**Product**
A gridless end-Hall ion source that stands inside a vacuum coating chamber and throws a wide beam of slow ions at the work.

**Who needs it, and why**
- Coating shops clean surfaces, densify growing films and etch gently.
- Deposits and wear make service frequent, so downtime matters as much as beam output.

**Market**
- 150 a year.
- Middle price. Buyers compare the cost of spares too.

**Performance**
- Beam about 40 mm wide at the source, with a half-angle of at least 40 degrees.
- Anode supply: 40 to 300 V DC, at most 5 A and 500 W, continuous.
- A centre-tapped AC supply of 15 V and 25 A is also available.
- Argon, oxygen or nitrogen, 3 to 30 sccm, on one metered line. Chamber below 0.0013 mbar.
- Runs a 3-hour batch without opening the chamber.

**Size and fit**
- Base and body within 115 x 115 mm; at most 130 mm high, all included.
- The gas connection may reach 85 mm from the centre.
- At most 2.2 kg.
- Fixture: upright lugs on both sides of a base 98 mm wide, two M4 bolts a side, 50 mm apart and 7 mm above the shelf.
- Gas: 1/8 inch (3.175 mm) tube end for a compression fitting.
- No cooling water.

**Service**
- The part that wears fastest is changed in 5 minutes, in the chamber, in gloves.
- Coated parts go to the bench without undoing a wire or gas fitting.
- Nothing can be refitted the wrong way round.

**Environment**
- All of it sits in vacuum, near plasma: no plastics, zinc, paint or trapped air.

**Our shop**
A small vacuum-equipment firm with general machining, sheet work, welding, bending and cleaning. Outside suppliers cast, forge, mould, print, stamp, and make ceramics, coils, magnets and springs.

---

**What the brief really asks**

Three demands pull against each other. 500 W must leave without water. A magnet must live beside that heat. The hot parts must come out by hand without disturbing wires or gas. The load cases are full power for hours, a cold start, and a gloved hand refitting the module.

**1. Field: a rod magnet on the axis**

An end-Hall source needs a strong field behind the anode and a weak one at the exit. A coil could make it. Say it takes 2,000 ampere-turns in 270 mm² of hot copper: at 7.4 A/mm², 0.045 µΩ·m and a 90 mm mean turn, that is some 60 W more heat in a body that can only radiate. Neodymium and ordinary samarium-cobalt magnets lose their strength well below the temperatures here. I choose an Alnico 5 rod, 13 x 45 mm, good to 540 °C.

The flux returns through a front plate, shell and back plate of magnetic 430 stainless. Even at 1.25 T over the magnet's 133 mm², the 3 mm shell with its 858 mm² section carries only 0.2 T. The plates also close the body, 94 mm across and 76.2 mm high.

**2. Heat: matt metal and distance**

I estimate 300 W into anode and reflector. The body's outside is about 0.034 m². At 430 °C and emissivity 0.45 it radiates 0.45 x 13.8 kW/m² x 0.034 = 210 W; the rest leaves by the open mouth. The filament's 11.7 V x 20 A = 234 W isn't in this sum; the share that falls on the front plate and into the mouth must be added before release. Bright metal at emissivity 0.2 would need about 590 °C for the same 210 W, above the magnet's limit. So both plates, the shell, the electrodes and the enclosure are tumbled matt in alumina grit.

The magnet's top stands 5.2 mm below the reflector and 0.7 mm clear of the enclosure floor.

**3. Anode: a solid cone**

The cone opens from 23 to 40 mm over 5.5 mm. From the throat's centre the beam has a free view to about 55 degrees, where the knobs begin; only the thin filament crosses it. Molybdenum stands more heat but oxidises in hot oxygen, so the anode is 304 stainless. It is solid between its two supports, so three M3 screws squeeze one column of like metal.

Alumina bushes and spacers hold anode and reflector apart. The tightest open gap from anode to earth is 1.3 mm, at the front pole. Nimonic disc springs keep the stack screws tight as lengths change with heat.

**4. Electrons: a filament**

A hollow cathode lasts longer but needs its own gas feed, and there is one line. A tungsten filament uses the AC supply that is there. With about 135 mm of hot 0.5 mm wire at 0.85 µΩ·m, resistance is 0.58 Ω: 11.7 V at 20 A. An M5 stud on the front plate can carry an accessory.

The filament hooks round two posts under M3 nuts. A spanner holds each post by its hexagon, so the nut's torque stays out of the plug below.

**5. Service: an anode module that unplugs**

A stack screwed into the body would need its anode lead and gas line undone each time. Instead, front plate, enclosure and electrodes form one module, held by two captive knobs that are also its handles. Eight turns of M4 thread free each knob.

- **Current:** a 3.06 mm pin enters a 3 mm socket with four fingers. The socket is nickel alloy 625, which keeps its strength better than stainless when hot.
- **Gas:** rubber cannot bear a floor at about 700 °C. A metal nozzle enters a 4 mm inlet with 0.06 mm play and rocks to follow it by 0.8 mm each way.
- **Guidance:** two tapered pins catch the module from 2.5 mm aside and centre it about 10 mm above its seat. Anode pin (5.8 mm), knobs (5.6 mm) and nozzle (3.3 mm) engage later.
- **Wrong way round:** the pins stand at radii of 38.5 and 34 mm. A reversed module stops on them 15 mm high.
- **Posts:** their 6.35 mm corners pass the plate's 9 mm holes, so they may stay when the module lifts.

The knobs pull on titanium rods. Over 46 mm of free rod and a 450 K rise, stainless would grow 0.38 mm and titanium grows 0.20 mm. That keeps the module's hot end play to about 0.1 mm, by estimate.

**6. Gas: share it before it reaches the plasma**

Gas enters a ring groove, passes six 1 mm holes and then 4 mm holes in the reflector. At 30 sccm (0.5 mbar·l/s) the six pass roughly 0.17 l/s, so the groove stands near 3 mbar and feeds all six alike. The inlet lies midway between two holes. The reflector's holes lie outside the throat's radius, so ions coming straight down the throat meet solid metal.

**Making 150 a year**

- **Plates, shell, anode, enclosure wall, manifold cover:** turned, then drilled or milled where they need it. Casting or drawing tools would not pay back. Steps and bores that must agree are cut in one chucking.
- **Enclosure floor:** milled, with round inside corners.
- **Gas block:** sawn from flat bar, then drilled and reamed.
- **Rings, anode supports, reflector, nozzle keeper:** laser cut, with small threads tapped and pin seats reamed afterwards.
- **Bracket:** laser cut from 1.5 mm sheet, both feet folded down.
- **Pins, rods, posts, socket, knobs, nozzle, standoffs, stack nuts:** turned from round or hexagon bar. The spring fingers are slit last.
- **Insulators:** pressed along one axis and fired, with play for about 1% shrinkage scatter.
- **Gas tube and filament:** bent from 1/8 inch tube and wound from tungsten wire.
- **Bought:** magnet, titanium rods, Nimonic springs, screws, nuts, washers, clips, and nickel wire, nickel lugs and alumina braid for the leads.

**Assembly**

1. Clean every piece for vacuum.
2. Fit rods, magnet and standoffs to the back plate.
3. Build the small ring with gas block, nozzle and anode socket; fit it.
4. Build the large ring with guide pins and cathode rods; fit it on the rods with nuts and disc springs.
5. Fit lead bushes and bracket; run and connect the leads, clamp them in the cleat and fit the shell.
6. Push the gas tube in through the shell and tighten its set screw from above.
7. Stack anode, reflector, cover and floor; add wall and front plate.
8. Plug in the module and tighten the knobs.
9. Push on the posts, clamp the filament, and test insulation and field.

**Check against the brief**

| Target | Verdict |
|---|---|
| Beam about 40 mm wide, half-angle 40 degrees | Mouth 40 mm and free view 55 degrees from the throat's centre; beam to be tested |
| 300 V, 5 A, 500 W continuous | To be tested; magnet estimated at 450 to 505 °C against 540 °C, the filament's heat not counted |
| AC supply of 15 V, 25 A | Filament met by calculation: 11.7 V at 20 A. The other 3.3 V must cover posts and leads, whose drop is still to be worked out |
| 3 to 30 sccm at chamber pressure | To be tested; about 87% of the gas should leave by the throat |
| 3-hour batch | To be tested; filament life estimated at 4 to 14 hours |
| 115 x 115 mm, 130 mm high | Met: 100 x 98 mm, 113.7 mm to the filament's top |
| Gas connection within 85 mm | Met: 75 mm |
| 2.2 kg | Met: 1.84 kg |
| Fixture and gas tube | Met: four 4.5 mm holes at the given places; 3.175 mm tube |
| No cooling water | Met: no water line; the temperatures at 500 W are to be tested |
| Filament change in 5 minutes | Two nuts; time to be tested |
| Module out with no wire or fitting undone | Met, once the filament is off |
| No wrong refitting | Missed in one place: a reversed module stops 15 mm high, but the front plate also fits its enclosure half a turn round, with the accessory stud on the wrong side. Unequal radii for the two enclosure screws must prevent that. On the bench, the stack's disc springs and their nuts work either way up: the nuts are 8 mm across the flats, as wide as the spring, and alike on both faces. On a plain 5.5 mm nut the rim of a reversed spring would miss by up to 1.25 mm, and about half the spring's travel would be lost. The stepped spacers do the same job either way up: 2 mm high, with the same 1 mm gap beside the step |
| Vacuum materials | Met: metals and ceramics; blind threads are vented |
| Middle price | Not costed; source and spares must both be priced |

Weak spots that stay open:

- The magnet's margin is only some tens of degrees and depends on matt surfaces. If the filament's heat uses it up, the magnet needs a heat shield.
- The anode's screws relax at about 1,000 °C and are renewed at service. Whether they clamp through a whole batch is to be worked out; if not, they need a more creep-resistant alloy.
- Flakes of deposit can bridge the 2 mm between reflector and anode, so both need regular cleaning, at an interval not yet set.
- The posts run at an estimated 700 to 820 °C, where cold-drawn 625 relaxes; how long their fingers keep their grip is to be tested. The plug must move to a cooler place or get a clamp that needs no spring.

design.py (build123d, millimetres) builds the pieces and their assembly, and ends with product, the parts list, where each made piece names the folder of its shop programs. Its other words: bodies: what moves as one, the first standing still; joins: how the copies of a body hold; joints: a tree, each at 0 in the pose drawn; after: joints that move first; holds_by: the pair that keeps a setting, or hand, or load; stops: copies that meet at the end of a range; couples: gears, screws, belts and cables; order: each copy with the way it comes from, and how far; show: about six seconds of the product at work; comes_out: pulls right out; bends: pressed aside as the other moves; part_of: the larger machine; yearly: how many are made in a year; spec: the ratings, loads, sizes and flows of such a product; turn: leaves its place by turning; harnesses: wires and cables with their ends, holds and runs, cut to length. Part 1 of 2:

FILE: design.py
"""Gridless end-Hall ion source, 4 cm beam: magnetic circuit, plug-in anode module, plug-in cathode."""

from math import atan, cos, degrees, pi, radians, sin, tan

from build123d import *


# Threads: pitch and clearance hole; cap head, button head (across, high, key); nut (flats, high)
PITCH = {3: 0.5, 4: 0.7, 5: 0.8}
CLEAR = {3: 3.4, 4: 4.5, 5: 5.5}
CAP = {3: (5.5, 3, 2.5), 4: (7, 4, 3)}
BUTTON = {3: (5.7, 1.65, 2), 4: (7.6, 2.2, 2.5), 5: (9.5, 2.75, 3)}
NUT = {3: (5.5, 2.4), 4: (7, 3.2)}
WASHER_D, WASHER_BORE, WASHER_T = 7, 3.2, 0.5
LOCK_D, LOCK_BORE, LOCK_T = 7.6, 4.1, 0.9  # DIN 127 B M4
DISC_D, DISC_T, DISC_FREE, DISC_FITTED = 8, 0.3, 0.45, 0.34  # disc spring; hot stack screws outgrow the stack by 0.05
RING_DISC_BORE, RING_DISC_T, RING_DISC_FREE = 4.2, 0.4, 0.48  # screwed flat; keeps the large ring's nuts tight as it cools
EDGE, LEAD_IN, PLAY = 0.3, 0.5, 0.1

# Bracket
BRACKET_L, BRACKET_W, BRACKET_H, BRACKET_T, BEND_R = 100, 98, 18, 1.5, 1.5
FOOT_HOLE, FOOT_PITCH, FOOT_Z = 4.5, 50, 7  # bolts to the chamber's fixture
BASE_R, BASE_ANGLES = 36, (45, 135, 225, 315)  # screws into the back plate

# Magnetic circuit: magnet, front plate, shell, back plate
BODY_D, BODY_H, SHELL_T, RIM_T = 94, 76.2, 3, 1.5
SHELL_BORE, SHELL_H = BODY_D - 2 * SHELL_T, BODY_H - 2 * RIM_T
SPIGOT_D = SHELL_BORE - PLAY
PORT_D, PORT_H, PORT_ANGLES = 12, 13.5, (-45, 0)
VENT_D, VENT_ANGLES = 5.5, (-22.5, 22.5)  # ports and vents let the chamber pump the body out
BACK_T, SEAT_D, SEAT_DEPTH = 8, 13.5, 4
FIX_ANGLES, FIX_H, FIX_TAP, FIX_DRILL, FIX_VENT = (120, 240), 5, 6, 8, 2  # screws of the shell, on the far side
MAGNET_D, MAGNET_L = 13, 45  # 2000 G at its top, 100 G at the exit
FRONT_T, POLE_T, MOUTH_D, FLARE_D, FLARE_DEPTH = 4, 4.7, 42, 46.5, 2
ROD_R, KNOB_ANGLES, POST_ANGLES = 37.5, (22.5, 202.5), (-22.5, 157.5)
POST_HOLE, POST_SINK, KNOB_HOLE, EAR_SINK = 9, 10, 6.5, 4.6
DOME_R, DOME_ANGLE, DOME_VENT = 37.5, -38, 1.5
DOME_AF, DOME_HEX_H, DOME_D, DOME_H, DOME_TAP = 8, 4, 7.5, 10, 7.2  # DIN 1587 M5

# Support rings
RING_T, RETAINER_L = 3, 60
LARGE_D, LARGE_BORE, LARGE_GAP = 87, 58, 0.5  # the gap lies between ring and module
SMALL_D, SMALL_BORE = 58, 13.3
STANDOFF_D, STANDOFF_L, STANDOFF_ANGLES, LUG_T = 7, 12, (15, 135, 255), 0.8  # beyond the reach of the anode's lug

# Guide pins centre the module 10 above its seat; on unlike radii, they stop a reversed one 15 above it
GUIDE_ANGLE, GUIDE_RADII, GUIDE_D, GUIDE_HOLE = 40, (38.5, -34), 5, 5.5
GUIDE_L, GUIDE_TAPER, GUIDE_TIP, GUIDE_TAIL, GUIDE_SEAT = 15.5, 5, 1.5, 4.04, 4

# Alumina insulators
BUSH_D, BUSH_NECK, BUSH_BORE, BUSH_HOLE, GAP = 9, 4.8, 3.3, 5, 2
STEP_D, LEDGE_H = 7, 1
LONG_NECK, SHORT_NECK = 7.5, 4.5
CUP_D, CUP_DEPTH, CUP_AF, KEY_STRETCH, KEY_H = 11, 1.5, 7.2, 1.8, 2.6  # a hexagon cup and an oblong neck key each terminal
LEAD_R, LEAD_ANGLES = 34, (270, 90, 0)
LEAD_FLANGE, LEAD_NECK, LEAD_BORE, LEAD_L, LEAD_PLAY = 11, 8, 5.5, 6.5, 0.3
CLEAT_X, CLEAT_W, CLEAT_L, CLEAT_H, CLEAT_PITCH, CLEAT_PINCH = -27, 8, 34, 7, 26, 0.2
CLEAT_GROOVES = ((-7.5, 4), (7.5, 4), (2.7, 2.8), (-2.1, 4))  # place and width: two filament leads, anode, earth
EARTH_AT = [(15, CLEAT_GROOVES[3][0])]

# Anode: 40 to 300 V, 5 A and 500 W at most
ANODE_MOUTH, THROAT_D, CONE_H, POLE_GAP = 40, 23, 5.5, 1.3
ANODE_H, FOOT_D, CROWN_D = 12, 34, 42
PLENUM_D, PLENUM_H = 32, 4  # gathers the gas jets into the throat

# Electrode stack and enclosure
STACK_D, STACK_R, STACK_ANGLES, PIN_ANGLE = 55, 23.6, (30, 150, 270), 60
CLAMP_R, CLAMP_ANGLES, HEAD_ROOM, KEY_HOLE = 24.3, (90, 210, 330), 9, 2.8
BAY_W, BAY_H, BAY_ANGLES = 10.5, 9.3, (*STACK_ANGLES, PIN_ANGLE)  # in the anode, for screw heads and the rod's nut
OUTER_T, INNER_T, REFLECTOR_T, COVER_T, CUT_PLAY = 3, 2, 2, 1, 0.3
WALL_D, WALL_BORE = 60, 58
FLOOR_T, EAR_T, EAR_W, EAR_R, EAR_BLEND, EAR_ANGLES = 5, 3.5, 9, 32.5, 3.2, (0, 180)
POCKET_D, POCKET_DEPTH, EAR_HOLE, PIN_HOLE = 21, 3.5, 4.3, 7

GAS_ANGLE, GAS_R, GAS_HOLES, METER_D, JET_R, JET_D = -30, 15, 6, 1, 14, 4
BOSS_D, BOSS_H = 37, 1  # the cover's boss throttles the way out behind the reflector
GROOVE_W, GROOVE_DEPTH, INLET_D, FUNNEL_D = 5, 2.5, 4, 7
# The nozzle rocks on a short land in its well, so its tip follows the inlet 0.8 each way; the close fits are the seals
NOZZLE_D, NOZZLE_L, NOZZLE_BORE, NOZZLE_BODY, NOZZLE_BODY_H = 3.94, 19.2, 2, 6.5, 7.2
NOZZLE_HEEL, NOZZLE_HEEL_H, NOZZLE_LAND, NOZZLE_LAND_H = 3, 2, 6.94, 1
WELL_D, WELL_DEPTH, KEEPER_L, KEEPER_W, KEEPER_T, KEEPER_HOLE = 7, 6.5, 25, 11, 2, 5.5
BLOCK_W, BLOCK_L, BLOCK_H, BLOCK_FACE, BLOCK_PITCH, BLOCK_OVERRUN = 20, 23, 15, 13, 16, 1
TUBE_D, TUBE_WALL, TUBE_H, TUBE_HOLE = 3.175, 0.7, 27, 5  # 1/8 inch, for a compression fitting
# The tube plugs into a reamed seat under a set screw, and draws out through the shell's hole
TUBE_SEAT, TUBE_DEPTH, SET_X, SET_L, SET_KEY = 3.2, 10, 9, 10, 1.5
TUBE_RUN, TUBE_BEND_R, TUBE_BEND, TUBE_TAIL = 31, 18, 110, 20

# Plug contacts
SOCKET_BORE, PIN_D, PIN_L, PIN_NOSE = 3, 3.06, 6, 1  # the anode's pin spreads four fingers
SOCKET_FLOAT = 0.2  # end play, by which the socket lines itself up on the pin; its keyed bush keeps it from turning
POST_BORE, POST_DEPTH, POST_D, POST_SLIT = 3.5, 21, 5.1, 16
LAND_D, LAND_L, RAMP_L = 3.8, 4, 1  # the land spreads each of a post's four fingers by 0.15, with 8 N
PILOT_D, PILOT_L = 3.45, 20  # the pilot bears side loads
FINGER_D, FINGER_L, SLIT_W, SLIT_L, SOCKET_DEPTH = 4.5, 14, 0.5, 13.5, 15
COLLAR_AF, COLLAR_H, STUD_L, SOCKET_L = 7, 3.5, 14, 19.5
ANODE_ROD_L, ANODE_ROD_THREAD, ANODE_ROD_PROUD = 24.5, 5.5, 3
TOMMY_D, TOMMY_H = 1.2, 9  # a pin through the rod holds it against its lock nut

# Cathode: the filament takes 20 A at about 12 V. It is a consumable, clamped and unclamped while the posts
# stand on their rods and a spanner holds each by its hexagon; the posts are plugged and pulled one by one.
POST_AF, POST_HEX, POST_PROUD, POST_STUD, RELIEF_D, RELIEF_W = 5.5, 2.5, 3, 4, 2.3, 0.9
WIRE_D, COIL_R, COIL_PITCH, COIL_TURNS, HOOK_R, HOOK_TAIL = 0.5, 1.5, 2, 8, 1.8, 3  # filament
ARCH_H, ARCH_ANGLE, ARCH_R, ARCH_FOOT = 13, 40, 3, 6  # its legs carry the coil downstream of the pole's field

# Knobs: captive thumb nuts that clamp the module and are its handles; the thread ends as the clip meets the plate
KNOB_D, KNOB_T, KNOB_H, KNOB_NECK, KNOB_EDGE = 14, 3.5, 10, 8.5, 0.7
SLEEVE_D, KNOB_TAP, KNOB_DRILL, KNOB_VENT, KNOB_VENT_H = 6, 7, 9.5, 1, 8.5
CLIP_GROOVE, CLIP_D, CLIP_T, CLIP_SLOT, KNOB_FLOAT = 5, 11, 0.7, 0.8, 5.6  # DIN 6799

# Levels over the floor
Z_BACK = BRACKET_H
Z_SHELL = Z_BACK + RIM_T
Z_DECK = Z_BACK + BACK_T
Z_SMALL = Z_DECK + STANDOFF_L
Z_BLOCK = Z_SMALL + RING_T
Z_TUBE = Z_BACK + TUBE_H
Z_KEEPER = Z_BLOCK + BLOCK_H
Z_NOZZLE = Z_KEEPER - WELL_DEPTH - 0.3 * (WELL_D - NOZZLE_HEEL)
Z_RETAINER = Z_BACK + RETAINER_L
Z_TOP = Z_BACK + BODY_H
Z_ANODE = Z_TOP - POLE_T - POLE_GAP - ANODE_H
Z_REFLECTOR = Z_ANODE - GAP - REFLECTOR_T
Z_COVER = Z_REFLECTOR - GAP - COVER_T
Z_FLOOR = Z_COVER - FLOOR_T
Z_LARGE = Z_FLOOR - LARGE_GAP - RING_T
Z_POST = Z_LARGE + RING_T + GAP + COLLAR_H
Z_HOOK = Z_TOP + POST_PROUD
Z_UNDER = BRACKET_H - BRACKET_T
WALL_H = Z_TOP - FRONT_T - Z_FLOOR - EAR_T
POST_L = Z_HOOK - Z_POST
SLEEVE_L = Z_TOP - Z_RETAINER + KNOB_FLOAT
ARCH_RUN = ARCH_H / tan(radians(ARCH_ANGLE))
SIDE_PORT_H = Z_TUBE - Z_BLOCK
CLIP_DEPTH = FRONT_T + KNOB_FLOAT

UP = (Align.CENTER, Align.CENTER, Align.MIN)
DOWN = (Align.CENTER, Align.CENTER, Align.MAX)


def polar(r, angle, across=0):
    a = radians(angle)
    return r * cos(a) - across * sin(a), r * sin(a) + across * cos(a)


def around(r, angles):
    return [polar(r, angle) for angle in angles]


# Hole patterns
AXIS = [(0, 0)]
BASE_AT, LEAD_AT = around(BASE_R, BASE_ANGLES), around(LEAD_R, LEAD_ANGLES)
KNOB_AT, POST_AT = around(ROD_R, KNOB_ANGLES), around(ROD_R, POST_ANGLES)
STACK_AT, CLAMP_AT = around(STACK_R, STACK_ANGLES), around(CLAMP_R, CLAMP_ANGLES)
EAR_AT, JET_AT = around(EAR_R, EAR_ANGLES), around(JET_R, range(0, 360, 360 // GAS_HOLES))
PIN_AT, GAS_AT, DOME_AT = [polar(STACK_R, PIN_ANGLE)], [polar(GAS_R, GAS_ANGLE)], [polar(DOME_R, DOME_ANGLE)]
STANDOFF_AT, GUIDE_AT = around(STACK_R, STANDOFF_ANGLES), [polar(r, GUIDE_ANGLE) for r in GUIDE_RADII]
KEEPER_AT = [(0, side * BLOCK_PITCH / 2) for side in (-1, 1)]
BLOCK_AT = [polar(GAS_R, GAS_ANGLE, y) for _, y in KEEPER_AT]
SET_AT, FIX_VENT_AT = [(SET_X, 0)], around(SPIGOT_D / 2 - FIX_DRILL, FIX_ANGLES)
CLEAT_AT = [(CLEAT_X, side * CLEAT_PITCH / 2) for side in (-1, 1)]

# Holes of the sheet pieces: diameter and places
BRACKET_HOLES = [(CLEAR[4], BASE_AT + EARTH_AT), (CLEAR[3], CLEAT_AT), (LEAD_NECK + 2 * LEAD_PLAY, LEAD_AT)]
LARGE_HOLES = [(CLEAR[4], KNOB_AT)]
SMALL_HOLES = [(CLEAR[3], STANDOFF_AT), (SMALL_BORE, AXIS)]
KEEPER_HOLES = [(CLEAR[3], KEEPER_AT), (KEEPER_HOLE, AXIS)]
COVER_HOLES = [(CLEAR[3], STACK_AT), (BUSH_HOLE, PIN_AT)]
REFLECTOR_HOLES = [(JET_D, JET_AT), (BUSH_HOLE, STACK_AT + PIN_AT)]
INNER_HOLES = [(CLEAR[3], CLAMP_AT), (BUSH_HOLE, STACK_AT), (FOOT_D + CUT_PLAY, AXIS)]
OUTER_HOLES = [(CROWN_D + CUT_PLAY, AXIS)]

# Holes of the shell: diameter, height and angles
SHELL_HOLES = [(PORT_D, PORT_H, PORT_ANGLES), (VENT_D, PORT_H, VENT_ANGLES), (TUBE_HOLE, TUBE_H - RIM_T, [GAS_ANGLE]),
               (CLEAR[3], FIX_H - RIM_T, FIX_ANGLES)]


def pierce(holes):
    """Through holes along z in the piece that is being built."""
    for d, places in holes:
        with Locations(*places):
            Hole(d / 2)


def drilled(d, depth):
    """The room of a blind hole with its drill point, from z = 0 downward."""
    with BuildPart() as hole:
        with BuildSketch(Plane.XZ):
            Polygon((0, 0), (0, -depth - 0.3 * d), (d / 2, -depth), (d / 2, 0), align=None)
        revolve()
    return hole.part


def rim(piece, d, z):
    """The round edge of diameter d at height z."""
    return piece.edges().filter_by(GeomType.CIRCLE).filter_by(
        lambda edge: abs(edge.radius - d / 2) + abs(edge.arc_center.Z - z) < 0.001)


def hexagon(flats, height):
    with BuildPart() as prism:
        with BuildSketch():
            RegularPolygon(flats / 2, 6, major_radius=False)
        extrude(amount=height)
    return prism.part


def disc(d, thickness, holes):
    with BuildPart() as plate:
        Cylinder(d / 2, thickness, align=UP)
        pierce(holes)
    return plate.part


def stepped_ring(bore):
    with BuildPart() as ring:
        Cylinder(BUSH_D / 2, LEDGE_H, align=UP)
        Cylinder(STEP_D / 2, GAP, align=UP)
        Hole(bore / 2)
    return ring.part


def key_slots(places):
    """Oblong holes for the terminals' bushes, in the ring that is being built."""
    with BuildSketch() as slots, Locations(*places):
        SlotCenterToCenter(KEY_STRETCH, BUSH_HOLE, rotation=90)
    extrude(slots.sketch, RING_T, mode=Mode.SUBTRACT)


def notches(r, angles, width, height):
    """Slots from the rim in to radius r, in the electrode that is being built."""
    with BuildSketch() as slots:
        for angle in angles:
            SlotCenterPoint(polar(STACK_D / 2, angle), polar(r, angle), width)
    extrude(slots.sketch, height, mode=Mode.SUBTRACT)


def radial(d, height, angles):
    """Places on a cylinder, z pointing outward."""
    return [Rot(Z=angle) * Pos(d / 2, 0, height) * Rot(Y=90) for angle in angles]


# Magnetic-circuit module

def make_bracket():
    with BuildPart() as bracket:
        with BuildSketch(Plane.YZ) as section:
            Rectangle(BRACKET_W, BRACKET_H, align=(Align.CENTER, Align.MIN))
            Rectangle(BRACKET_W - 2 * BRACKET_T, Z_UNDER, align=(Align.CENTER, Align.MIN), mode=Mode.SUBTRACT)
            fillet(section.vertices().group_by(Axis.Y)[1], BEND_R)
            fillet(section.vertices().group_by(Axis.Y)[-1], BEND_R + BRACKET_T)
        extrude(amount=BRACKET_L / 2, both=True)
        pierce(BRACKET_HOLES)
        with Locations(Plane.XZ), Locations((0, FOOT_Z)), GridLocations(FOOT_PITCH, 0, 2, 1):
            Hole(FOOT_HOLE / 2)
    return bracket.part


def make_back_plate():
    with BuildPart() as plate:
        Cylinder(BODY_D / 2, RIM_T, align=UP)
        Cylinder(SPIGOT_D / 2, BACK_T, align=UP)
        chamfer(rim(plate, BODY_D, 0) + rim(plate, SPIGOT_D, BACK_T), EDGE)
        with Locations((0, 0, BACK_T)):
            Hole(SEAT_D / 2, SEAT_DEPTH)
        pierce([(4, BASE_AT + KNOB_AT + EARTH_AT), (3, STANDOFF_AT + CLEAT_AT), (FIX_VENT, FIX_VENT_AT)])
        with Locations(*radial(SPIGOT_D, FIX_H, FIX_ANGLES)):
            add(drilled(3 - PITCH[3], FIX_DRILL), mode=Mode.SUBTRACT)
            Hole(3 / 2, FIX_TAP)
        with Locations(*LEAD_AT), Locations(Rot(X=180)):
            CounterBoreHole((LEAD_NECK + LEAD_PLAY) / 2, LEAD_FLANGE / 2 + LEAD_PLAY, GAP)
    return plate.part


def make_shell():
    with BuildPart() as shell:
        Cylinder(BODY_D / 2, SHELL_H, align=UP)
        Hole(SHELL_BORE / 2)
        chamfer(rim(shell, SHELL_BORE, 0) + rim(shell, SHELL_BORE, SHELL_H), EDGE)
        for d, height, angles in SHELL_HOLES:
            with Locations(*radial(BODY_D, height, angles)):
                Hole(d / 2, 2 * SHELL_T)
    return shell.part


def make_large_ring():
    with BuildPart() as ring:
        with BuildSketch():
            Circle(LARGE_D / 2)
            Circle(LARGE_BORE / 2, mode=Mode.SUBTRACT)
            SlotCenterToCenter(2 * EAR_R, HEAD_ROOM, mode=Mode.SUBTRACT)  # the enclosure screws' heads pass
        extrude(amount=RING_T)
        pierce(LARGE_HOLES + [(GUIDE_SEAT, GUIDE_AT)])
        key_slots(POST_AT)
    return ring.part


def make_guide_pin():
    with BuildPart() as pin:
        Cylinder(GUIDE_TAIL / 2, RING_T, align=DOWN)
        chamfer(rim(pin, GUIDE_TAIL, -RING_T), EDGE)
        Cylinder(GUIDE_D / 2, GUIDE_L - GUIDE_TAPER, align=UP)
        with Locations((0, 0, GUIDE_L)):
            Cone(GUIDE_D / 2, GUIDE_TIP / 2, GUIDE_TAPER, align=DOWN)
    return pin.part


def make_small_ring():
    with BuildPart() as ring:
        Cylinder(SMALL_D / 2, RING_T, align=UP)
        pierce(SMALL_HOLES + [(3, BLOCK_AT)])
        key_slots(PIN_AT)
    return ring.part


def make_standoff():
    return disc(STANDOFF_D, STANDOFF_L, [(CLEAR[3], AXIS)])


def make_gas_block():
    with BuildPart() as block:
        with Locations((BLOCK_FACE - BLOCK_W / 2, 0)):
            Box(BLOCK_W, BLOCK_L, BLOCK_H, align=UP)
        pierce([(CLEAR[3], KEEPER_AT), (3, SET_AT)])
        for mouth, reach, seat in ((Pos(Z=BLOCK_H), BLOCK_H - SIDE_PORT_H, (WELL_D, WELL_DEPTH)),
                                   (Pos(BLOCK_FACE, 0, SIDE_PORT_H) * Rot(Y=90), BLOCK_FACE, (TUBE_SEAT, TUBE_DEPTH))):
            with Locations(mouth):  # reamed seats for nozzle and tube, and the passage between them
                add(drilled(*seat), mode=Mode.SUBTRACT)
                add(drilled(NOZZLE_BORE, reach + BLOCK_OVERRUN), mode=Mode.SUBTRACT)
    return block.part


def make_nozzle():
    with BuildPart() as nozzle:
        Cone(NOZZLE_HEEL / 2, NOZZLE_LAND / 2, NOZZLE_HEEL_H, align=UP)
        with Locations((0, 0, NOZZLE_HEEL_H)):
            Cylinder(NOZZLE_LAND / 2, NOZZLE_LAND_H, align=UP)
            Cylinder(NOZZLE_BODY / 2, NOZZLE_BODY_H - NOZZLE_HEEL_H, align=UP)
            Cylinder(NOZZLE_D / 2, NOZZLE_L - NOZZLE_HEEL_H, align=UP)
        chamfer(rim(nozzle, NOZZLE_D, NOZZLE_L), LEAD_IN)
        Hole(NOZZLE_BORE / 2)
    return nozzle.part


def make_nozzle_keeper():
    with BuildPart() as keeper:
        with BuildSketch():
            SlotOverall(KEEPER_L, KEEPER_W, rotation=90)
        extrude(amount=KEEPER_T)
        pierce(KEEPER_HOLES)
    return keeper.part


def make_gas_tube():
    with BuildPart() as tube:
        with BuildLine():
            run = Line((0, 0), (TUBE_RUN, 0))
            bend = JernArc(run @ 1, run % 1, TUBE_BEND_R, -TUBE_BEND)
            PolarLine(bend @ 1, TUBE_TAIL, -TUBE_BEND)
        with BuildSketch(Plane.YZ):
            Circle(TUBE_D / 2)
            Circle(TUBE_D / 2 - TUBE_WALL, mode=Mode.SUBTRACT)
        sweep()
    return tube.part


def spring_fingers(bore, depth, length):
    """Bores the lower end of the piece that is being built, and slits it into four fingers."""
    with Locations(Rot(X=180)):
        add(drilled(bore, depth), mode=Mode.SUBTRACT)
    Cone(bore / 2 + EDGE, bore / 2, EDGE, align=UP, mode=Mode.SUBTRACT)
    with Locations(Rot(Z=0), Rot(Z=90)):
        Box(2 * bore, SLIT_W, length, align=UP, mode=Mode.SUBTRACT)


def make_anode_socket():
    with BuildPart() as socket:
        Cylinder(3 / 2, SOCKET_L + STUD_L, align=UP)
        chamfer(rim(socket, 3, SOCKET_L + STUD_L), LEAD_IN)
        Cylinder(FINGER_D / 2, FINGER_L, align=UP)
        with Locations((0, 0, FINGER_L)):
            add(hexagon(COLLAR_AF, SOCKET_L - FINGER_L))
        spring_fingers(SOCKET_BORE, SOCKET_DEPTH, SLIT_L)
    return socket.part


def make_cathode_rod():
    with BuildPart() as rod:
        add(hexagon(COLLAR_AF, COLLAR_H))
        Cylinder(LAND_D / 2, COLLAR_H + LAND_L, align=UP)
        with Locations((0, 0, COLLAR_H + LAND_L)):
            Cone(LAND_D / 2, PILOT_D / 2, RAMP_L, align=UP)
        Cylinder(PILOT_D / 2, COLLAR_H + PILOT_L, align=UP)
        Cylinder(3 / 2, STUD_L, align=DOWN)
        chamfer(rim(rod, PILOT_D, COLLAR_H + PILOT_L) + rim(rod, 3, -STUD_L), LEAD_IN)
    return rod.part


def make_long_bush():
    with BuildPart() as bush:
        add(stepped_ring(BUSH_BORE))
        Cylinder(BUSH_NECK / 2, LONG_NECK, align=DOWN)
        Hole(BUSH_BORE / 2)
    return bush.part


def make_short_bush():
    with BuildPart() as bush:
        Cylinder(CUP_D / 2, GAP + CUP_DEPTH, align=UP)
        with Locations((0, 0, GAP)):
            add(hexagon(CUP_AF, CUP_DEPTH), mode=Mode.SUBTRACT)
        with BuildSketch():
            SlotCenterToCenter(KEY_STRETCH, BUSH_NECK, rotation=90)
        extrude(amount=-KEY_H)
        Cylinder(BUSH_NECK / 2, SHORT_NECK, align=DOWN)
        Hole(BUSH_BORE / 2)
    return bush.part


def make_lead_bush():
    with BuildPart() as piece:
        Cylinder(LEAD_FLANGE / 2, GAP - PLAY, align=UP)  # caught between back plate and bracket
        with Locations((0, 0, -GAP)):
            Cylinder(LEAD_NECK / 2, GAP + LEAD_L, align=UP)
        Hole(LEAD_BORE / 2)
        chamfer(rim(piece, LEAD_BORE, -GAP) + rim(piece, LEAD_BORE, LEAD_L), EDGE)
    return piece.part


def make_spacer():
    return stepped_ring(BUSH_HOLE)


def make_lead_cleat():
    with BuildPart() as cleat:
        with BuildSketch():
            SlotOverall(CLEAT_L, CLEAT_W, rotation=90)
        extrude(amount=-CLEAT_H)
        with BuildSketch(Plane.YZ):
            for y, width in CLEAT_GROOVES:
                with Locations((y, CLEAT_PINCH)):
                    SlotOverall(2 * width, width, rotation=90)
        extrude(amount=CLEAT_W, both=True, mode=Mode.SUBTRACT)
        with GridLocations(0, CLEAT_PITCH, 1, 2):
            Hole(CLEAR[3] / 2)
    return cleat.part


# Anode module

def make_front_plate():
    with BuildPart() as plate:
        Cylinder(BODY_D / 2, RIM_T, align=DOWN)
        Cylinder(SPIGOT_D / 2, FRONT_T, align=DOWN)
        Cylinder((WALL_BORE - PLAY) / 2, POLE_T, align=DOWN)
        chamfer(rim(plate, BODY_D, 0) + rim(plate, SPIGOT_D, -FRONT_T), EDGE)
        Hole(MOUTH_D / 2)
        Cone(MOUTH_D / 2, FLARE_D / 2, FLARE_DEPTH, align=DOWN, mode=Mode.SUBTRACT)
        pierce([(KNOB_HOLE, KNOB_AT), (CLEAR[5], DOME_AT)])
        for d, sink, places in ((POST_HOLE, POST_SINK, POST_AT), (4, EAR_SINK, EAR_AT)):
            with Locations(*places):
                CounterSinkHole(d / 2, sink / 2, counter_sink_angle=90)
    return plate.part


def make_knob():
    with BuildPart() as knob:
        with Locations((0, 0, KNOB_H)):
            Cylinder(KNOB_D / 2, KNOB_T, align=DOWN)
        chamfer(rim(knob, KNOB_D, KNOB_H), KNOB_EDGE)
        chamfer(rim(knob, KNOB_D, KNOB_H - KNOB_T), EDGE)
        Cylinder(KNOB_NECK / 2, KNOB_H - KNOB_T, align=UP)
        Cylinder(SLEEVE_D / 2, SLEEVE_L, align=DOWN)
        with Locations((0, 0, -CLIP_DEPTH - CLIP_SLOT)):
            add(disc(KNOB_D, CLIP_SLOT, [(CLIP_GROOVE, AXIS)]), mode=Mode.SUBTRACT)
        with Locations(Pos(Z=-SLEEVE_L) * Rot(X=180)):
            add(drilled(4 - PITCH[4], KNOB_DRILL), mode=Mode.SUBTRACT)
            Hole(4 / 2, KNOB_TAP)
        with Locations(Pos(Z=KNOB_VENT_H - SLEEVE_L) * Rot(X=90)):  # vents the blind thread
            Hole(KNOB_VENT / 2)
    return knob.part


def make_enclosure_wall():
    with BuildPart() as wall:
        Cylinder(WALL_D / 2, WALL_H, align=UP)
        Hole(WALL_BORE / 2)
        chamfer(rim(wall, WALL_BORE, 0) + rim(wall, WALL_BORE, WALL_H), EDGE)
    return wall.part


def make_enclosure_floor():
    with BuildPart() as floor:
        with BuildSketch() as outline:
            Circle(WALL_D / 2)
            SlotCenterToCenter(2 * EAR_R, EAR_W)
            SlotCenterToCenter(2 * max(GUIDE_RADII), EAR_W, rotation=GUIDE_ANGLE)  # these ears run in the shell's bore
            fillet(outline.vertices().filter_by(lambda corner: Vector(corner).length < EAR_R), EAR_BLEND)
        extrude(amount=EAR_T)
        Cylinder((WALL_BORE - PLAY) / 2, FLOOR_T, align=UP)
        with BuildSketch(Plane.XY.offset(FLOOR_T)):  # ring manifold
            Circle(GAS_R + GROOVE_W / 2)
            Circle(GAS_R - GROOVE_W / 2, mode=Mode.SUBTRACT)
        extrude(amount=-GROOVE_DEPTH, mode=Mode.SUBTRACT)
        Hole(POCKET_D / 2, POCKET_DEPTH)  # the magnet's top stands in here, clear of the metal
        pierce([(EAR_HOLE, EAR_AT), (CLEAR[3], STACK_AT), (PIN_HOLE, PIN_AT)])
        for d, sink, places in ((INLET_D, FUNNEL_D, GAS_AT), (GUIDE_HOLE, GUIDE_HOLE + 2 * LEAD_IN, GUIDE_AT)):
            with Locations(*places), Locations(Rot(X=180)):
                CounterSinkHole(d / 2, sink / 2, counter_sink_angle=90)
    return floor.part


def make_manifold_cover():
    with BuildPart() as cover:
        Cylinder(STACK_D / 2, COVER_T, align=UP)
        Cylinder(BOSS_D / 2, COVER_T + BOSS_H, align=UP)
        pierce(COVER_HOLES + [(METER_D, JET_AT)])
    return cover.part


def make_reflector():
    with BuildPart() as reflector:
        Cylinder(STACK_D / 2, REFLECTOR_T, align=UP)
        notches(CLAMP_R, CLAMP_ANGLES, HEAD_ROOM, REFLECTOR_T)  # clear of the live screw heads
        pierce(REFLECTOR_HOLES)
    return reflector.part


def make_inner_support():
    return disc(STACK_D, INNER_T, INNER_HOLES + [(3, PIN_AT)])


def make_outer_support():
    return disc(STACK_D, OUTER_T, OUTER_HOLES + [(3, CLAMP_AT), (KEY_HOLE, STACK_AT)])


def make_anode():
    """Solid between its supports, so that the clamp screws squeeze one column of like metal."""
    with BuildPart() as anode:
        Cylinder(FOOT_D / 2, INNER_T, align=UP)
        with Locations((0, 0, INNER_T)):
            Cylinder(STACK_D / 2, ANODE_H - INNER_T - OUTER_T, align=UP)
        with Locations((0, 0, ANODE_H)):
            Cylinder(CROWN_D / 2, OUTER_T, align=DOWN)
            Cone(THROAT_D / 2, ANODE_MOUTH / 2, CONE_H, align=DOWN, mode=Mode.SUBTRACT)
        Hole(PLENUM_D / 2, PLENUM_H)
        notches(STACK_R, BAY_ANGLES, BAY_W, BAY_H)
        pierce([(THROAT_D, AXIS), (CLEAR[3], CLAMP_AT)])
    return anode.part


def make_anode_rod():
    with BuildPart() as rod:
        Cylinder(3 / 2, ANODE_ROD_L, align=UP)
        Cylinder(PIN_D / 2, ANODE_ROD_L - ANODE_ROD_THREAD, align=UP)
        chamfer(rim(rod, PIN_D, 0), PIN_NOSE)
        chamfer(rim(rod, 3, ANODE_ROD_L), LEAD_IN)
        with Locations(Pos(Z=TOMMY_H) * Rot(X=90)):
            Hole(TOMMY_D / 2)
    return rod.part


def make_stack_nut():
    """As wide as the disc spring and alike on both faces, so that spring and nut fit either way up."""
    with BuildPart() as nut:
        add(hexagon(DISC_D, NUT[3][1]))
        Hole(3 / 2)
    return nut.part


# Cathode module

def make_cathode_post():
    with BuildPart() as post:
        Cylinder(POST_D / 2, POST_L, align=UP)
        with Locations((0, 0, POST_L - POST_HEX)):
            add(hexagon(POST_AF, POST_HEX))
        with Locations((0, 0, POST_L)):
            Cylinder(RELIEF_D / 2, RELIEF_W, align=UP)
        with Locations((0, 0, POST_L + RELIEF_W)):
            Cylinder(3 / 2, POST_STUD - RELIEF_W, align=UP)
        chamfer(rim(post, 3, POST_L + POST_STUD), LEAD_IN)
        spring_fingers(POST_BORE, POST_DEPTH, POST_SLIT)
    return post.part


def make_filament():
    span = COIL_TURNS * COIL_PITCH
    corner = 90 - degrees(atan(COIL_PITCH / (2 * pi * COIL_R)))
    corner_r = HOOK_R / (1 - cos(radians(corner)))
    with BuildPart() as filament:
        with BuildLine() as wire:
            coil = Plane((-span / 2, 0, COIL_R), x_dir=(0, 0, -1), z_dir=(1, 0, 0)) * Edge.make_helix(COIL_PITCH, span, COIL_R)
            add(coil)
            for side in (-1, 1):  # a leg to each post, hooked round its stud
                bend = JernArc((side * span / 2, 0), polar(side, corner), corner_r, -corner)
                y, foot = side * HOOK_R, ROD_R - ARCH_FOOT
                end = (side * ROD_R, y, -ARCH_H)
                FilletPolyline(bend @ 1, (side * (foot - ARCH_RUN), y, 0), (side * foot, y, -ARCH_H), end, radius=ARCH_R)
                hook = TangentArc(end, (side * ROD_R, -y, -ARCH_H), tangent=(side, 0, 0))
                tail = Line(hook @ 1, hook @ 1 + (hook % 1) * HOOK_TAIL)
        with BuildSketch(Plane(tail @ 1, z_dir=tail % 1)):
            Circle(WIRE_D / 2)
        sweep(path=wire.wire())
    return filament.part


# Bought parts

def make_screw(d, length, heads=CAP):
    head_d, head_h, key = heads[d]
    with BuildPart() as screw:
        Cylinder(head_d / 2, head_h, align=UP)
        if heads is BUTTON:
            with Locations((0, 0, 1.2 * head_h - d)):
                Sphere(1.05 * d, mode=Mode.INTERSECT)
        Cylinder(d / 2, length, align=DOWN)
        chamfer(rim(screw, d, -length), PITCH[d] / 2)
        with Locations((0, 0, 0.4 * head_h)):
            add(hexagon(key, head_h), mode=Mode.SUBTRACT)
    return screw.part


def make_nut(d):
    with BuildPart() as nut:
        add(hexagon(*NUT[d]))
        Hole(d / 2)
    return nut.part


def make_dome_nut():
    with BuildPart() as nut:
        Cylinder(DOME_D / 2, DOME_H, align=UP)
        fillet(rim(nut, DOME_D, DOME_H), DOME_D / 2 - 1)
        add(hexagon(DOME_AF, DOME_HEX_H))
        Hole(5 / 2, DOME_TAP)
        Hole(DOME_VENT / 2)
    return nut.part


def make_magnet():
    with BuildPart() as magnet:
        Cylinder(MAGNET_D / 2, MAGNET_L, align=UP)
        chamfer(magnet.edges().filter_by(GeomType.CIRCLE), LEAD_IN)
    return magnet.part


def make_clip():
    with BuildPart() as clip:
        with BuildSketch():
            Circle(CLIP_D / 2)
            Circle(CLIP_GROOVE / 2, mode=Mode.SUBTRACT)
            Rectangle(CLIP_D, 0.8 * CLIP_GROOVE, align=(Align.MIN, Align.CENTER), mode=Mode.SUBTRACT)
        extrude(amount=CLIP_T)
    return clip.part


def make_set_screw():
    with BuildPart() as screw:
        Cylinder(3 / 2, SET_L, align=DOWN)
        chamfer(rim(screw, 3, -SET_L), EDGE)
        with Locations(Rot(X=180)):
            add(hexagon(SET_KEY, 2), mode=Mode.SUBTRACT)
    return screw.part


def make_disc_spring(bore=WASHER_BORE, thickness=DISC_T, free=DISC_FREE):
    with BuildPart() as spring:
        with BuildSketch(Plane.XZ):  # drawn at its free height
            Polygon((DISC_D / 2, 0), (DISC_D / 2, thickness), (bore / 2, free), (bore / 2, free - thickness), align=None)
        revolve()
    return spring.part


def at(places, z, turned=Rot()):
    return [Pos(x, y, z) * turned for x, y in places]

# The three terminals, two for the cathode and one for the anode: where each one's spacer begins
TERMINALS = at(POST_AT, Z_LARGE) + at(PIN_AT, Z_SMALL - SOCKET_FLOAT)
LUG_DROP = GAP + WASHER_T + NUT[3][1]
FLIP = Rot(X=180)
GAS_PORT = Rot(Z=GAS_ANGLE) * Pos(GAS_R + BLOCK_FACE - TUBE_DEPTH, 0, Z_TUBE)
GAS_AXIS = Rot(Z=GAS_ANGLE) * Pos(X=GAS_R)
TUBE_END = GAS_PORT * Pos(TUBE_RUN, -TUBE_BEND_R) * Rot(Z=-TUBE_BEND) * Pos(TUBE_TAIL, TUBE_BEND_R)
Z_SUPPORT = Z_ANODE + INNER_T

if __name__ == "__main__":
    nut_3, nut_4, washer = make_nut(3), make_nut(4), disc(WASHER_D, WASHER_T, [(WASHER_BORE, AXIS)])
    spacer, ring_screw = make_spacer(), make_screw(3, 20)
    ring_disc = make_disc_spring(RING_DISC_BORE, RING_DISC_T, RING_DISC_FREE)
    assembly = Compound(children=[
        Location() * make_bracket(),  # Bracket-1
        Pos(Z=Z_BACK) * make_back_plate(),  # Back plate-1
        Pos(Z=Z_SHELL) * make_shell(),  # Shell-1
        *[place * make_screw(3, 8, BUTTON) for place in radial(BODY_D, Z_BACK + FIX_H, FIX_ANGLES)],  # Shell screw
        *[place * make_screw(4, 6, BUTTON) for place in at(BASE_AT, Z_UNDER, FLIP)],  # Bracket screw
        Pos(*EARTH_AT[0], Z_UNDER - LUG_T) * FLIP * disc(LOCK_D, LOCK_T, [(LOCK_BORE, AXIS)]),  # Lock washer-1
        Pos(*EARTH_AT[0], Z_UNDER - LUG_T - LOCK_T) * FLIP * make_screw(4, 8, BUTTON),  # Earth screw-1
        *[place * make_lead_bush() for place in at(LEAD_AT, Z_BACK)],  # Lead bush
        Pos(CLEAT_X, 0, Z_UNDER) * make_lead_cleat(),  # Lead cleat-1
        *[place * make_screw(3, 12, BUTTON) for place in at(CLEAT_AT, Z_UNDER - CLEAT_H - WASHER_T, FLIP)],  # Cleat screw
        Pos(Z=Z_DECK - SEAT_DEPTH) * make_magnet(),  # Magnet-1
        *[place * make_standoff() for place in at(STANDOFF_AT, Z_DECK)],  # Standoff
        Pos(Z=Z_SMALL) * make_small_ring(),  # Small ring-1
        *[place * ring_screw for place in at(STANDOFF_AT, Z_BLOCK)],  # Ring screw
        GAS_AXIS * Pos(Z=Z_BLOCK) * make_gas_block(),  # Gas block-1
        *[place * ring_screw for place in at(BLOCK_AT, Z_KEEPER + KEEPER_T)],  # Block screw
        GAS_AXIS * Pos(Z=Z_NOZZLE) * make_nozzle(),  # Nozzle-1
        GAS_AXIS * Pos(Z=Z_KEEPER) * make_nozzle_keeper(),  # Nozzle keeper-1
        GAS_AXIS * Pos(SET_X, 0, Z_TUBE + TUBE_D / 2 + SET_L) * make_set_screw(),  # Tube screw-1
        GAS_PORT * make_gas_tube(),  # Gas tube-1
        *[place * Cylinder(4 / 2, RETAINER_L, align=DOWN) for place in at(KNOB_AT, Z_RETAINER)],  # Retainer rod
        *[place * nut_4 for z in (Z_DECK, Z_LARGE - NUT[4][1], Z_LARGE + RING_T + RING_DISC_T) for place in at(KNOB_AT, z)],  # Rod nut
        Pos(Z=Z_LARGE) * make_large_ring(),  # Large ring-1
        *[place * ring_disc for place in at(KNOB_AT, Z_LARGE + RING_T)],  # Ring disc spring
        *[place * make_guide_pin() for place in at(GUIDE_AT, Z_LARGE + RING_T)],  # Guide pin
        *[place * make_cathode_rod() for place in at(POST_AT, Z_POST - COLLAR_H)],  # Cathode rod
        Pos(*PIN_AT[0], Z_BLOCK + GAP + SOCKET_L) * FLIP * make_anode_socket(),  # Anode socket-1
        *[place * make_short_bush() for place in at(POST_AT, Z_LARGE + RING_T) + at(PIN_AT, Z_BLOCK)],  # Short bush
        *[place * FLIP * spacer for place in TERMINALS],  # Spacer
        *[place * Pos(Z=-GAP - WASHER_T) * washer for place in TERMINALS],  # Washer
        *[place * Pos(Z=-LUG_DROP) * nut_3 for place in TERMINALS],  # Terminal nut
        *[place * Pos(Z=-LUG_DROP - LUG_T) * FLIP * nut_3 for place in TERMINALS],  # Lug nut
        Pos(Z=Z_FLOOR) * make_enclosure_floor(),  # Enclosure floor-1
        Pos(Z=Z_COVER) * make_manifold_cover(),  # Manifold cover-1
        *[place * spacer for z in (Z_REFLECTOR, Z_ANODE) for place in at(STACK_AT, z - GAP)],  # Spacer
        Pos(Z=Z_REFLECTOR) * make_reflector(),  # Reflector-1
        Pos(Z=Z_ANODE) * make_inner_support(),  # Inner support-1
        Pos(Z=Z_ANODE) * make_anode(),  # Anode-1
        Pos(Z=Z_ANODE + ANODE_H - OUTER_T) * make_outer_support(),  # Outer support-1
        *[place * make_screw(3, 12, BUTTON) for place in at(CLAMP_AT, Z_ANODE, FLIP)],  # Anode screw
        Pos(*PIN_AT[0], Z_SUPPORT + ANODE_ROD_PROUD - ANODE_ROD_L) * make_anode_rod(),  # Anode rod-1
        Pos(*PIN_AT[0], Z_SUPPORT) * nut_3,  # Anode nut-1
        *[place * make_long_bush() for place in at(STACK_AT, Z_SUPPORT) + at(PIN_AT, Z_ANODE - GAP)],  # Long bush
        *[place * washer for place in at(STACK_AT, Z_SUPPORT + GAP) + at(CLEAT_AT, Z_UNDER - CLEAT_H, FLIP)],  # Washer
        *[place * make_screw(3, 20, BUTTON) for place in at(STACK_AT, Z_SUPPORT + GAP + WASHER_T)],  # Stack screw
        *[place * make_disc_spring() for place in at(STACK_AT, Z_FLOOR, FLIP)],  # Disc spring
        *[place * make_stack_nut() for place in at(STACK_AT, Z_FLOOR - DISC_FITTED, FLIP)],  # Stack nut
        Pos(Z=Z_FLOOR + EAR_T) * make_enclosure_wall(),  # Enclosure wall-1
        Pos(Z=Z_TOP) * make_front_plate(),  # Front plate-1
        *[place * make_screw(4, 30) for place in at(EAR_AT, Z_FLOOR, FLIP)],  # Enclosure screw
        Pos(*DOME_AT[0], Z_TOP - FRONT_T) * FLIP * make_screw(5, 10, BUTTON),  # Accessory screw-1
        Pos(*DOME_AT[0], Z_TOP) * Rot(Z=DOME_ANGLE) * make_dome_nut(),  # Dome nut-1
        *[place * make_knob() for place in at(KNOB_AT, Z_TOP)],  # Knob
        *[place * make_clip() for place in at(KNOB_AT, Z_TOP - CLIP_DEPTH - CLIP_T)],  # Knob clip
        *[place * make_cathode_post() for place in at(POST_AT, Z_POST)],  # Cathode post
        Pos(Z=Z_HOOK + WIRE_D / 2 + ARCH_H) * Rot(Z=POST_ANGLES[0]) * make_filament(),  # Filament-1
        *[place * washer for place in at(POST_AT, Z_HOOK + WIRE_D)],  # Filament washer
        *[place * nut_3 for place in at(POST_AT, Z_HOOK + WIRE_D + WASHER_T)],  # Filament nut
    ])

STAINLESS, MAGNETIC, ALUMINA = "stainless steel 304", "stainless steel 430", "ceramic Al2O3"
ABOVE, BELOW = [0, 0, 1], [0, 0, -1]
UNSCREWED, MODULE_OUT, POST_OUT, FILAMENT_OUT, NUT_OUT = round(KNOB_FLOAT / PITCH[4]) * 360, 45, 30, 55, 60
NUTS_OFF = {f"unclamp {n}": NUT_OUT / PITCH[3] * 360 for n in (1, 2)}  # free after six turns, then carried clear
FILAMENT_OFF = {**NUTS_OFF, "unhook": FILAMENT_OUT}
POSTS_OFF = {"unplug": POST_OUT, "unplug 2": POST_OUT}
KNOBS_OFF = {f"unscrew {n}.turn": UNSCREWED for n in (1, 2)}
SERVICE = [NUTS_OFF, {"unhook": FILAMENT_OUT}, {**POSTS_OFF, **KNOBS_OFF}, {"lift": MODULE_OUT}]
OUTWARD = [*polar(1, GAS_ANGLE), 0]


def made(material, finish, *names):
    return {name: {"folder": name.lower().replace(" ", "_"), "material": material, "finish": finish} for name in names}


def bought(standard, *names):
    return {name: {"bought": standard, "material": STAINLESS, "finish": "stainless steel"} for name in names}


def nimonic_disc(bore, thickness, free, newtons, grams):
    return {"bought": f"Nimonic 90 disc spring {DISC_D} x {bore} x {thickness}, {free} high, {newtons} N",
            "material": "nickel alloy Nimonic 90", "finish": "steel", "grams": grams, "flexible": True}  # cold rolled and aged


def copies(name, last, first=1):
    return [f"{name}-{n}" for n in range(first, last + 1)]


def put(way, *steps, travel=70):
    return [{"put": [step] if isinstance(step, str) else step, "from": way, "travel": travel} for step in steps]


def threads(male, d, places, start, end):
    return [{"male": male, "d": d, "pitch": PITCH[d], "from": [x, y, start], "to": [x, y, end]} for x, y in places]


def lead(n, net, wire, amps, lug, *way):
    """Runs from its lug through groove n of the cleat, and on to the chamber's feedthrough."""
    y, width = CLEAT_GROOVES[n]
    z = Z_UNDER - width / 2
    return {"name": f"{net} lead", "after": "Bracket-1",
            "ends": {"lug": lug, "supply": {"by": "open", "at": [-BRACKET_L / 2, y, z - 4], "out": [1, 0, 0.3]}},
            "holds": {"cleat": {"by": "Lead cleat-1", "after": "Lead cleat-1", "at": [CLEAT_X, y, z], "along": [-1, 0, 0]}},
            "runs": [["lug", *way, "cleat", 23.5, "supply"]],
            "wires": [[net, "supply.1", "lug.1", wire, amps]]}


def terminal_lug(n, heading, mm2):
    nut = f"Terminal nut-{n + 1}"
    return {"on": nut, "after": nut, "by": "ring M3 nickel", "mm2": mm2, "row": BELOW,
            "at": list(TERMINALS[n].position - (0, 0, LUG_DROP)), "out": [*polar(1, heading), 0]}


def through_bush(n):
    return [*LEAD_AT[n], Z_DECK], [*LEAD_AT[n], Z_UNDER]


# Electrodes, enclosure, shell and both plates are matt so that they radiate: tumbled in grit, not blasted
PIECES = {
    **made(STAINLESS, "#6b6965 steel", "Bracket"),
    **made(MAGNETIC, "#7a7e80 steel", "Back plate", "Shell"),
    **made(MAGNETIC, "#7f8898 steel", "Front plate"),
    **made(STAINLESS, "#8d7b6d steel", "Anode", "Outer support"),
    **made(STAINLESS, "#3c3a3a steel", "Reflector", "Manifold cover"),
    **made(STAINLESS, "#9094a4 steel", "Knob"),
    **made(STAINLESS, "#8f8784 steel", "Gas tube"),
    **made(STAINLESS, "stainless steel", "Large ring", "Small ring", "Standoff", "Gas block", "Nozzle", "Nozzle keeper",
           "Enclosure wall", "Enclosure floor", "Inner support", "Anode rod", "Cathode rod", "Guide pin", "Stack nut"),
    **made("nickel alloy 625", "steel", "Anode socket", "Cathode post"),  # cold drawn; springy when hot
    **made(ALUMINA, "white ceramic", "Long bush", "Short bush", "Lead bush", "Spacer", "Lead cleat"),
    **made("tungsten", "tungsten", "Filament"),
    **bought("ISO7380 M4x6", "Bracket screw"),
    **bought("ISO7380 M4x8", "Earth screw"),
    **bought("spring lock washer M4, DIN 127 B, 4.1 x 7.6 x 0.9", "Lock washer"),
    **bought("ISO7380 M3x8", "Shell screw"),
    **bought(f"ISO4026 M3x{SET_L}", "Tube screw"),
    **bought("ISO7380 M3x12", "Anode screw", "Cleat screw"),
    **bought("ISO7380 M3x20", "Stack screw"),
    **bought("ISO7380 M5x10", "Accessory screw"),
    **bought("ISO4762 M3x20", "Ring screw", "Block screw"),
    **bought("ISO4762 M4x30", "Enclosure screw"),
    # titanium grows little, so the module has only about 0.1 of end play under the knobs when hot
    "Retainer rod": {"bought": f"ROD M4x{RETAINER_L}", "material": "titanium grade 5", "finish": "titanium"},
    **bought("ISO4032 M4", "Rod nut"),
    **bought("ISO4032 M3", "Terminal nut", "Lug nut", "Anode nut", "Filament nut"),
    **bought("ISO7089 M3", "Washer", "Filament washer"),
    **bought("DIN6799 5", "Knob clip"),
    **bought("stainless vented dome nut M5", "Dome nut"),
    "Disc spring": nimonic_disc(WASHER_BORE, DISC_T, DISC_FREE, 60, 0.1),
    "Ring disc spring": nimonic_disc(RING_DISC_BORE, RING_DISC_T, RING_DISC_FREE, 110, 0.12),
    "Magnet": {"bought": f"Alnico 5 rod magnet {MAGNET_D} x {MAGNET_L}, 540 C", "material": "Alnico", "finish": "steel", "grams": 44},
}
PIECES["Dome nut"]["threads"] = threads(False, 5, AXIS, 0, DOME_TAP)
PIECES["Cathode post"]["threads"] = threads(True, 3, AXIS, POST_L + RELIEF_W, POST_L + POST_STUD)
PIECES["Knob"]["threads"] = threads(False, 4, AXIS, -SLEEVE_L, KNOB_TAP - SLEEVE_L)
PIECES["Anode rod"]["threads"] = threads(True, 3, AXIS, ANODE_ROD_L, ANODE_ROD_L - ANODE_ROD_THREAD)
PIECES["Inner support"]["threads"] = threads(False, 3, PIN_AT, 0, INNER_T)
PIECES["Stack nut"]["threads"] = threads(False, 3, AXIS, 0, NUT[3][1])

product = {
    "name": "Gridless end-Hall ion source",
    "yearly": 150,
    "part_of": "vacuum coating chamber",
    "pieces": PIECES,
    "bodies": {
        "base": ["Bracket-1"],
        "anode module": [
            "Front plate-1", "Enclosure floor-1", "Enclosure wall-1", "Manifold cover-1", "Reflector-1", "Anode-1",
            "Inner support-1", "Outer support-1", "Anode rod-1", "Anode nut-1", "Accessory screw-1", "Dome nut-1",
            *copies("Spacer", 9, 4), *copies("Washer", 6, 4), *copies("Long bush", 4), *copies("Anode screw", 3),
            *copies("Stack screw", 3), *copies("Disc spring", 3), *copies("Stack nut", 3), *copies("Enclosure screw", 2)],
        **{f"knob {n}": [f"Knob-{n}", f"Knob clip-{n}"] for n in (1, 2)},
        **{f"post {n}": [f"Cathode post-{n}"] for n in (1, 2)},
        **{f"nut {n}": [f"Filament nut-{n}"] for n in (1, 2)},
        "filament": ["Filament-1", *copies("Filament washer", 2)]},
    "joins": [["Magnet-1", "Back plate-1", "magnet"], *[[pin, "Large ring-1", "press"] for pin in copies("Guide pin", 2)]],
    "joints": [
        *[{"name": name, "type": "slide", "on": "base", "moves": f"post {n}", "at": [*POST_AT[n - 1], Z_POST], "axis": ABOVE,
           "range": [0, out], "comes_out": True, "holds_by": [f"Cathode post-{n}", f"Cathode rod-{n}"], "after": FILAMENT_OFF}
          for n, (name, out) in enumerate(POSTS_OFF.items(), 1)],
        *[{"name": name, "type": "screw", "on": f"post {n}", "moves": f"nut {n}", "at": [*POST_AT[n - 1], Z_HOOK], "axis": ABOVE,
           "pitch": PITCH[3], "range": [0, out], "comes_out": True} for n, (name, out) in enumerate(NUTS_OFF.items(), 1)],
        {"name": "unhook", "type": "slide", "on": "base", "moves": "filament", "at": [*POST_AT[0], Z_HOOK], "axis": ABOVE,
         "range": [0, FILAMENT_OUT], "comes_out": True, "holds_by": ["Filament nut-1", "Filament washer-1"], "after": NUTS_OFF},
        {"name": "lift", "type": "slide", "on": "base", "moves": "anode module", "at": [0, 0, Z_TOP], "axis": ABOVE,
         "range": [0, MODULE_OUT], "comes_out": True,
         "holds_by": "hand",  # only while it is raised; when it is seated, the knobs clamp it
         "after": {**FILAMENT_OFF, **KNOBS_OFF}},
        *[{"name": f"unscrew {n}", "type": "turn-slide", "on": "anode module", "moves": f"knob {n}", "at": [x, y, Z_TOP],
           "axis": ABOVE, "range": {"slide": [0, KNOB_FLOAT], "turn": [0, UNSCREWED]}}
          for n, (x, y) in enumerate(KNOB_AT, 1)]],
    "couples": [{"follows": f"unscrew {n}.slide", "drive": f"unscrew {n}.turn", "ratio": PITCH[4] / 360,
                 "between": [f"Knob-{n}", f"Retainer rod-{n}"]} for n in (1, 2)],
    "bends": [[f"Cathode post-{n}", f"Cathode rod-{n}"] for n in (1, 2)],  # the land presses the fingers aside
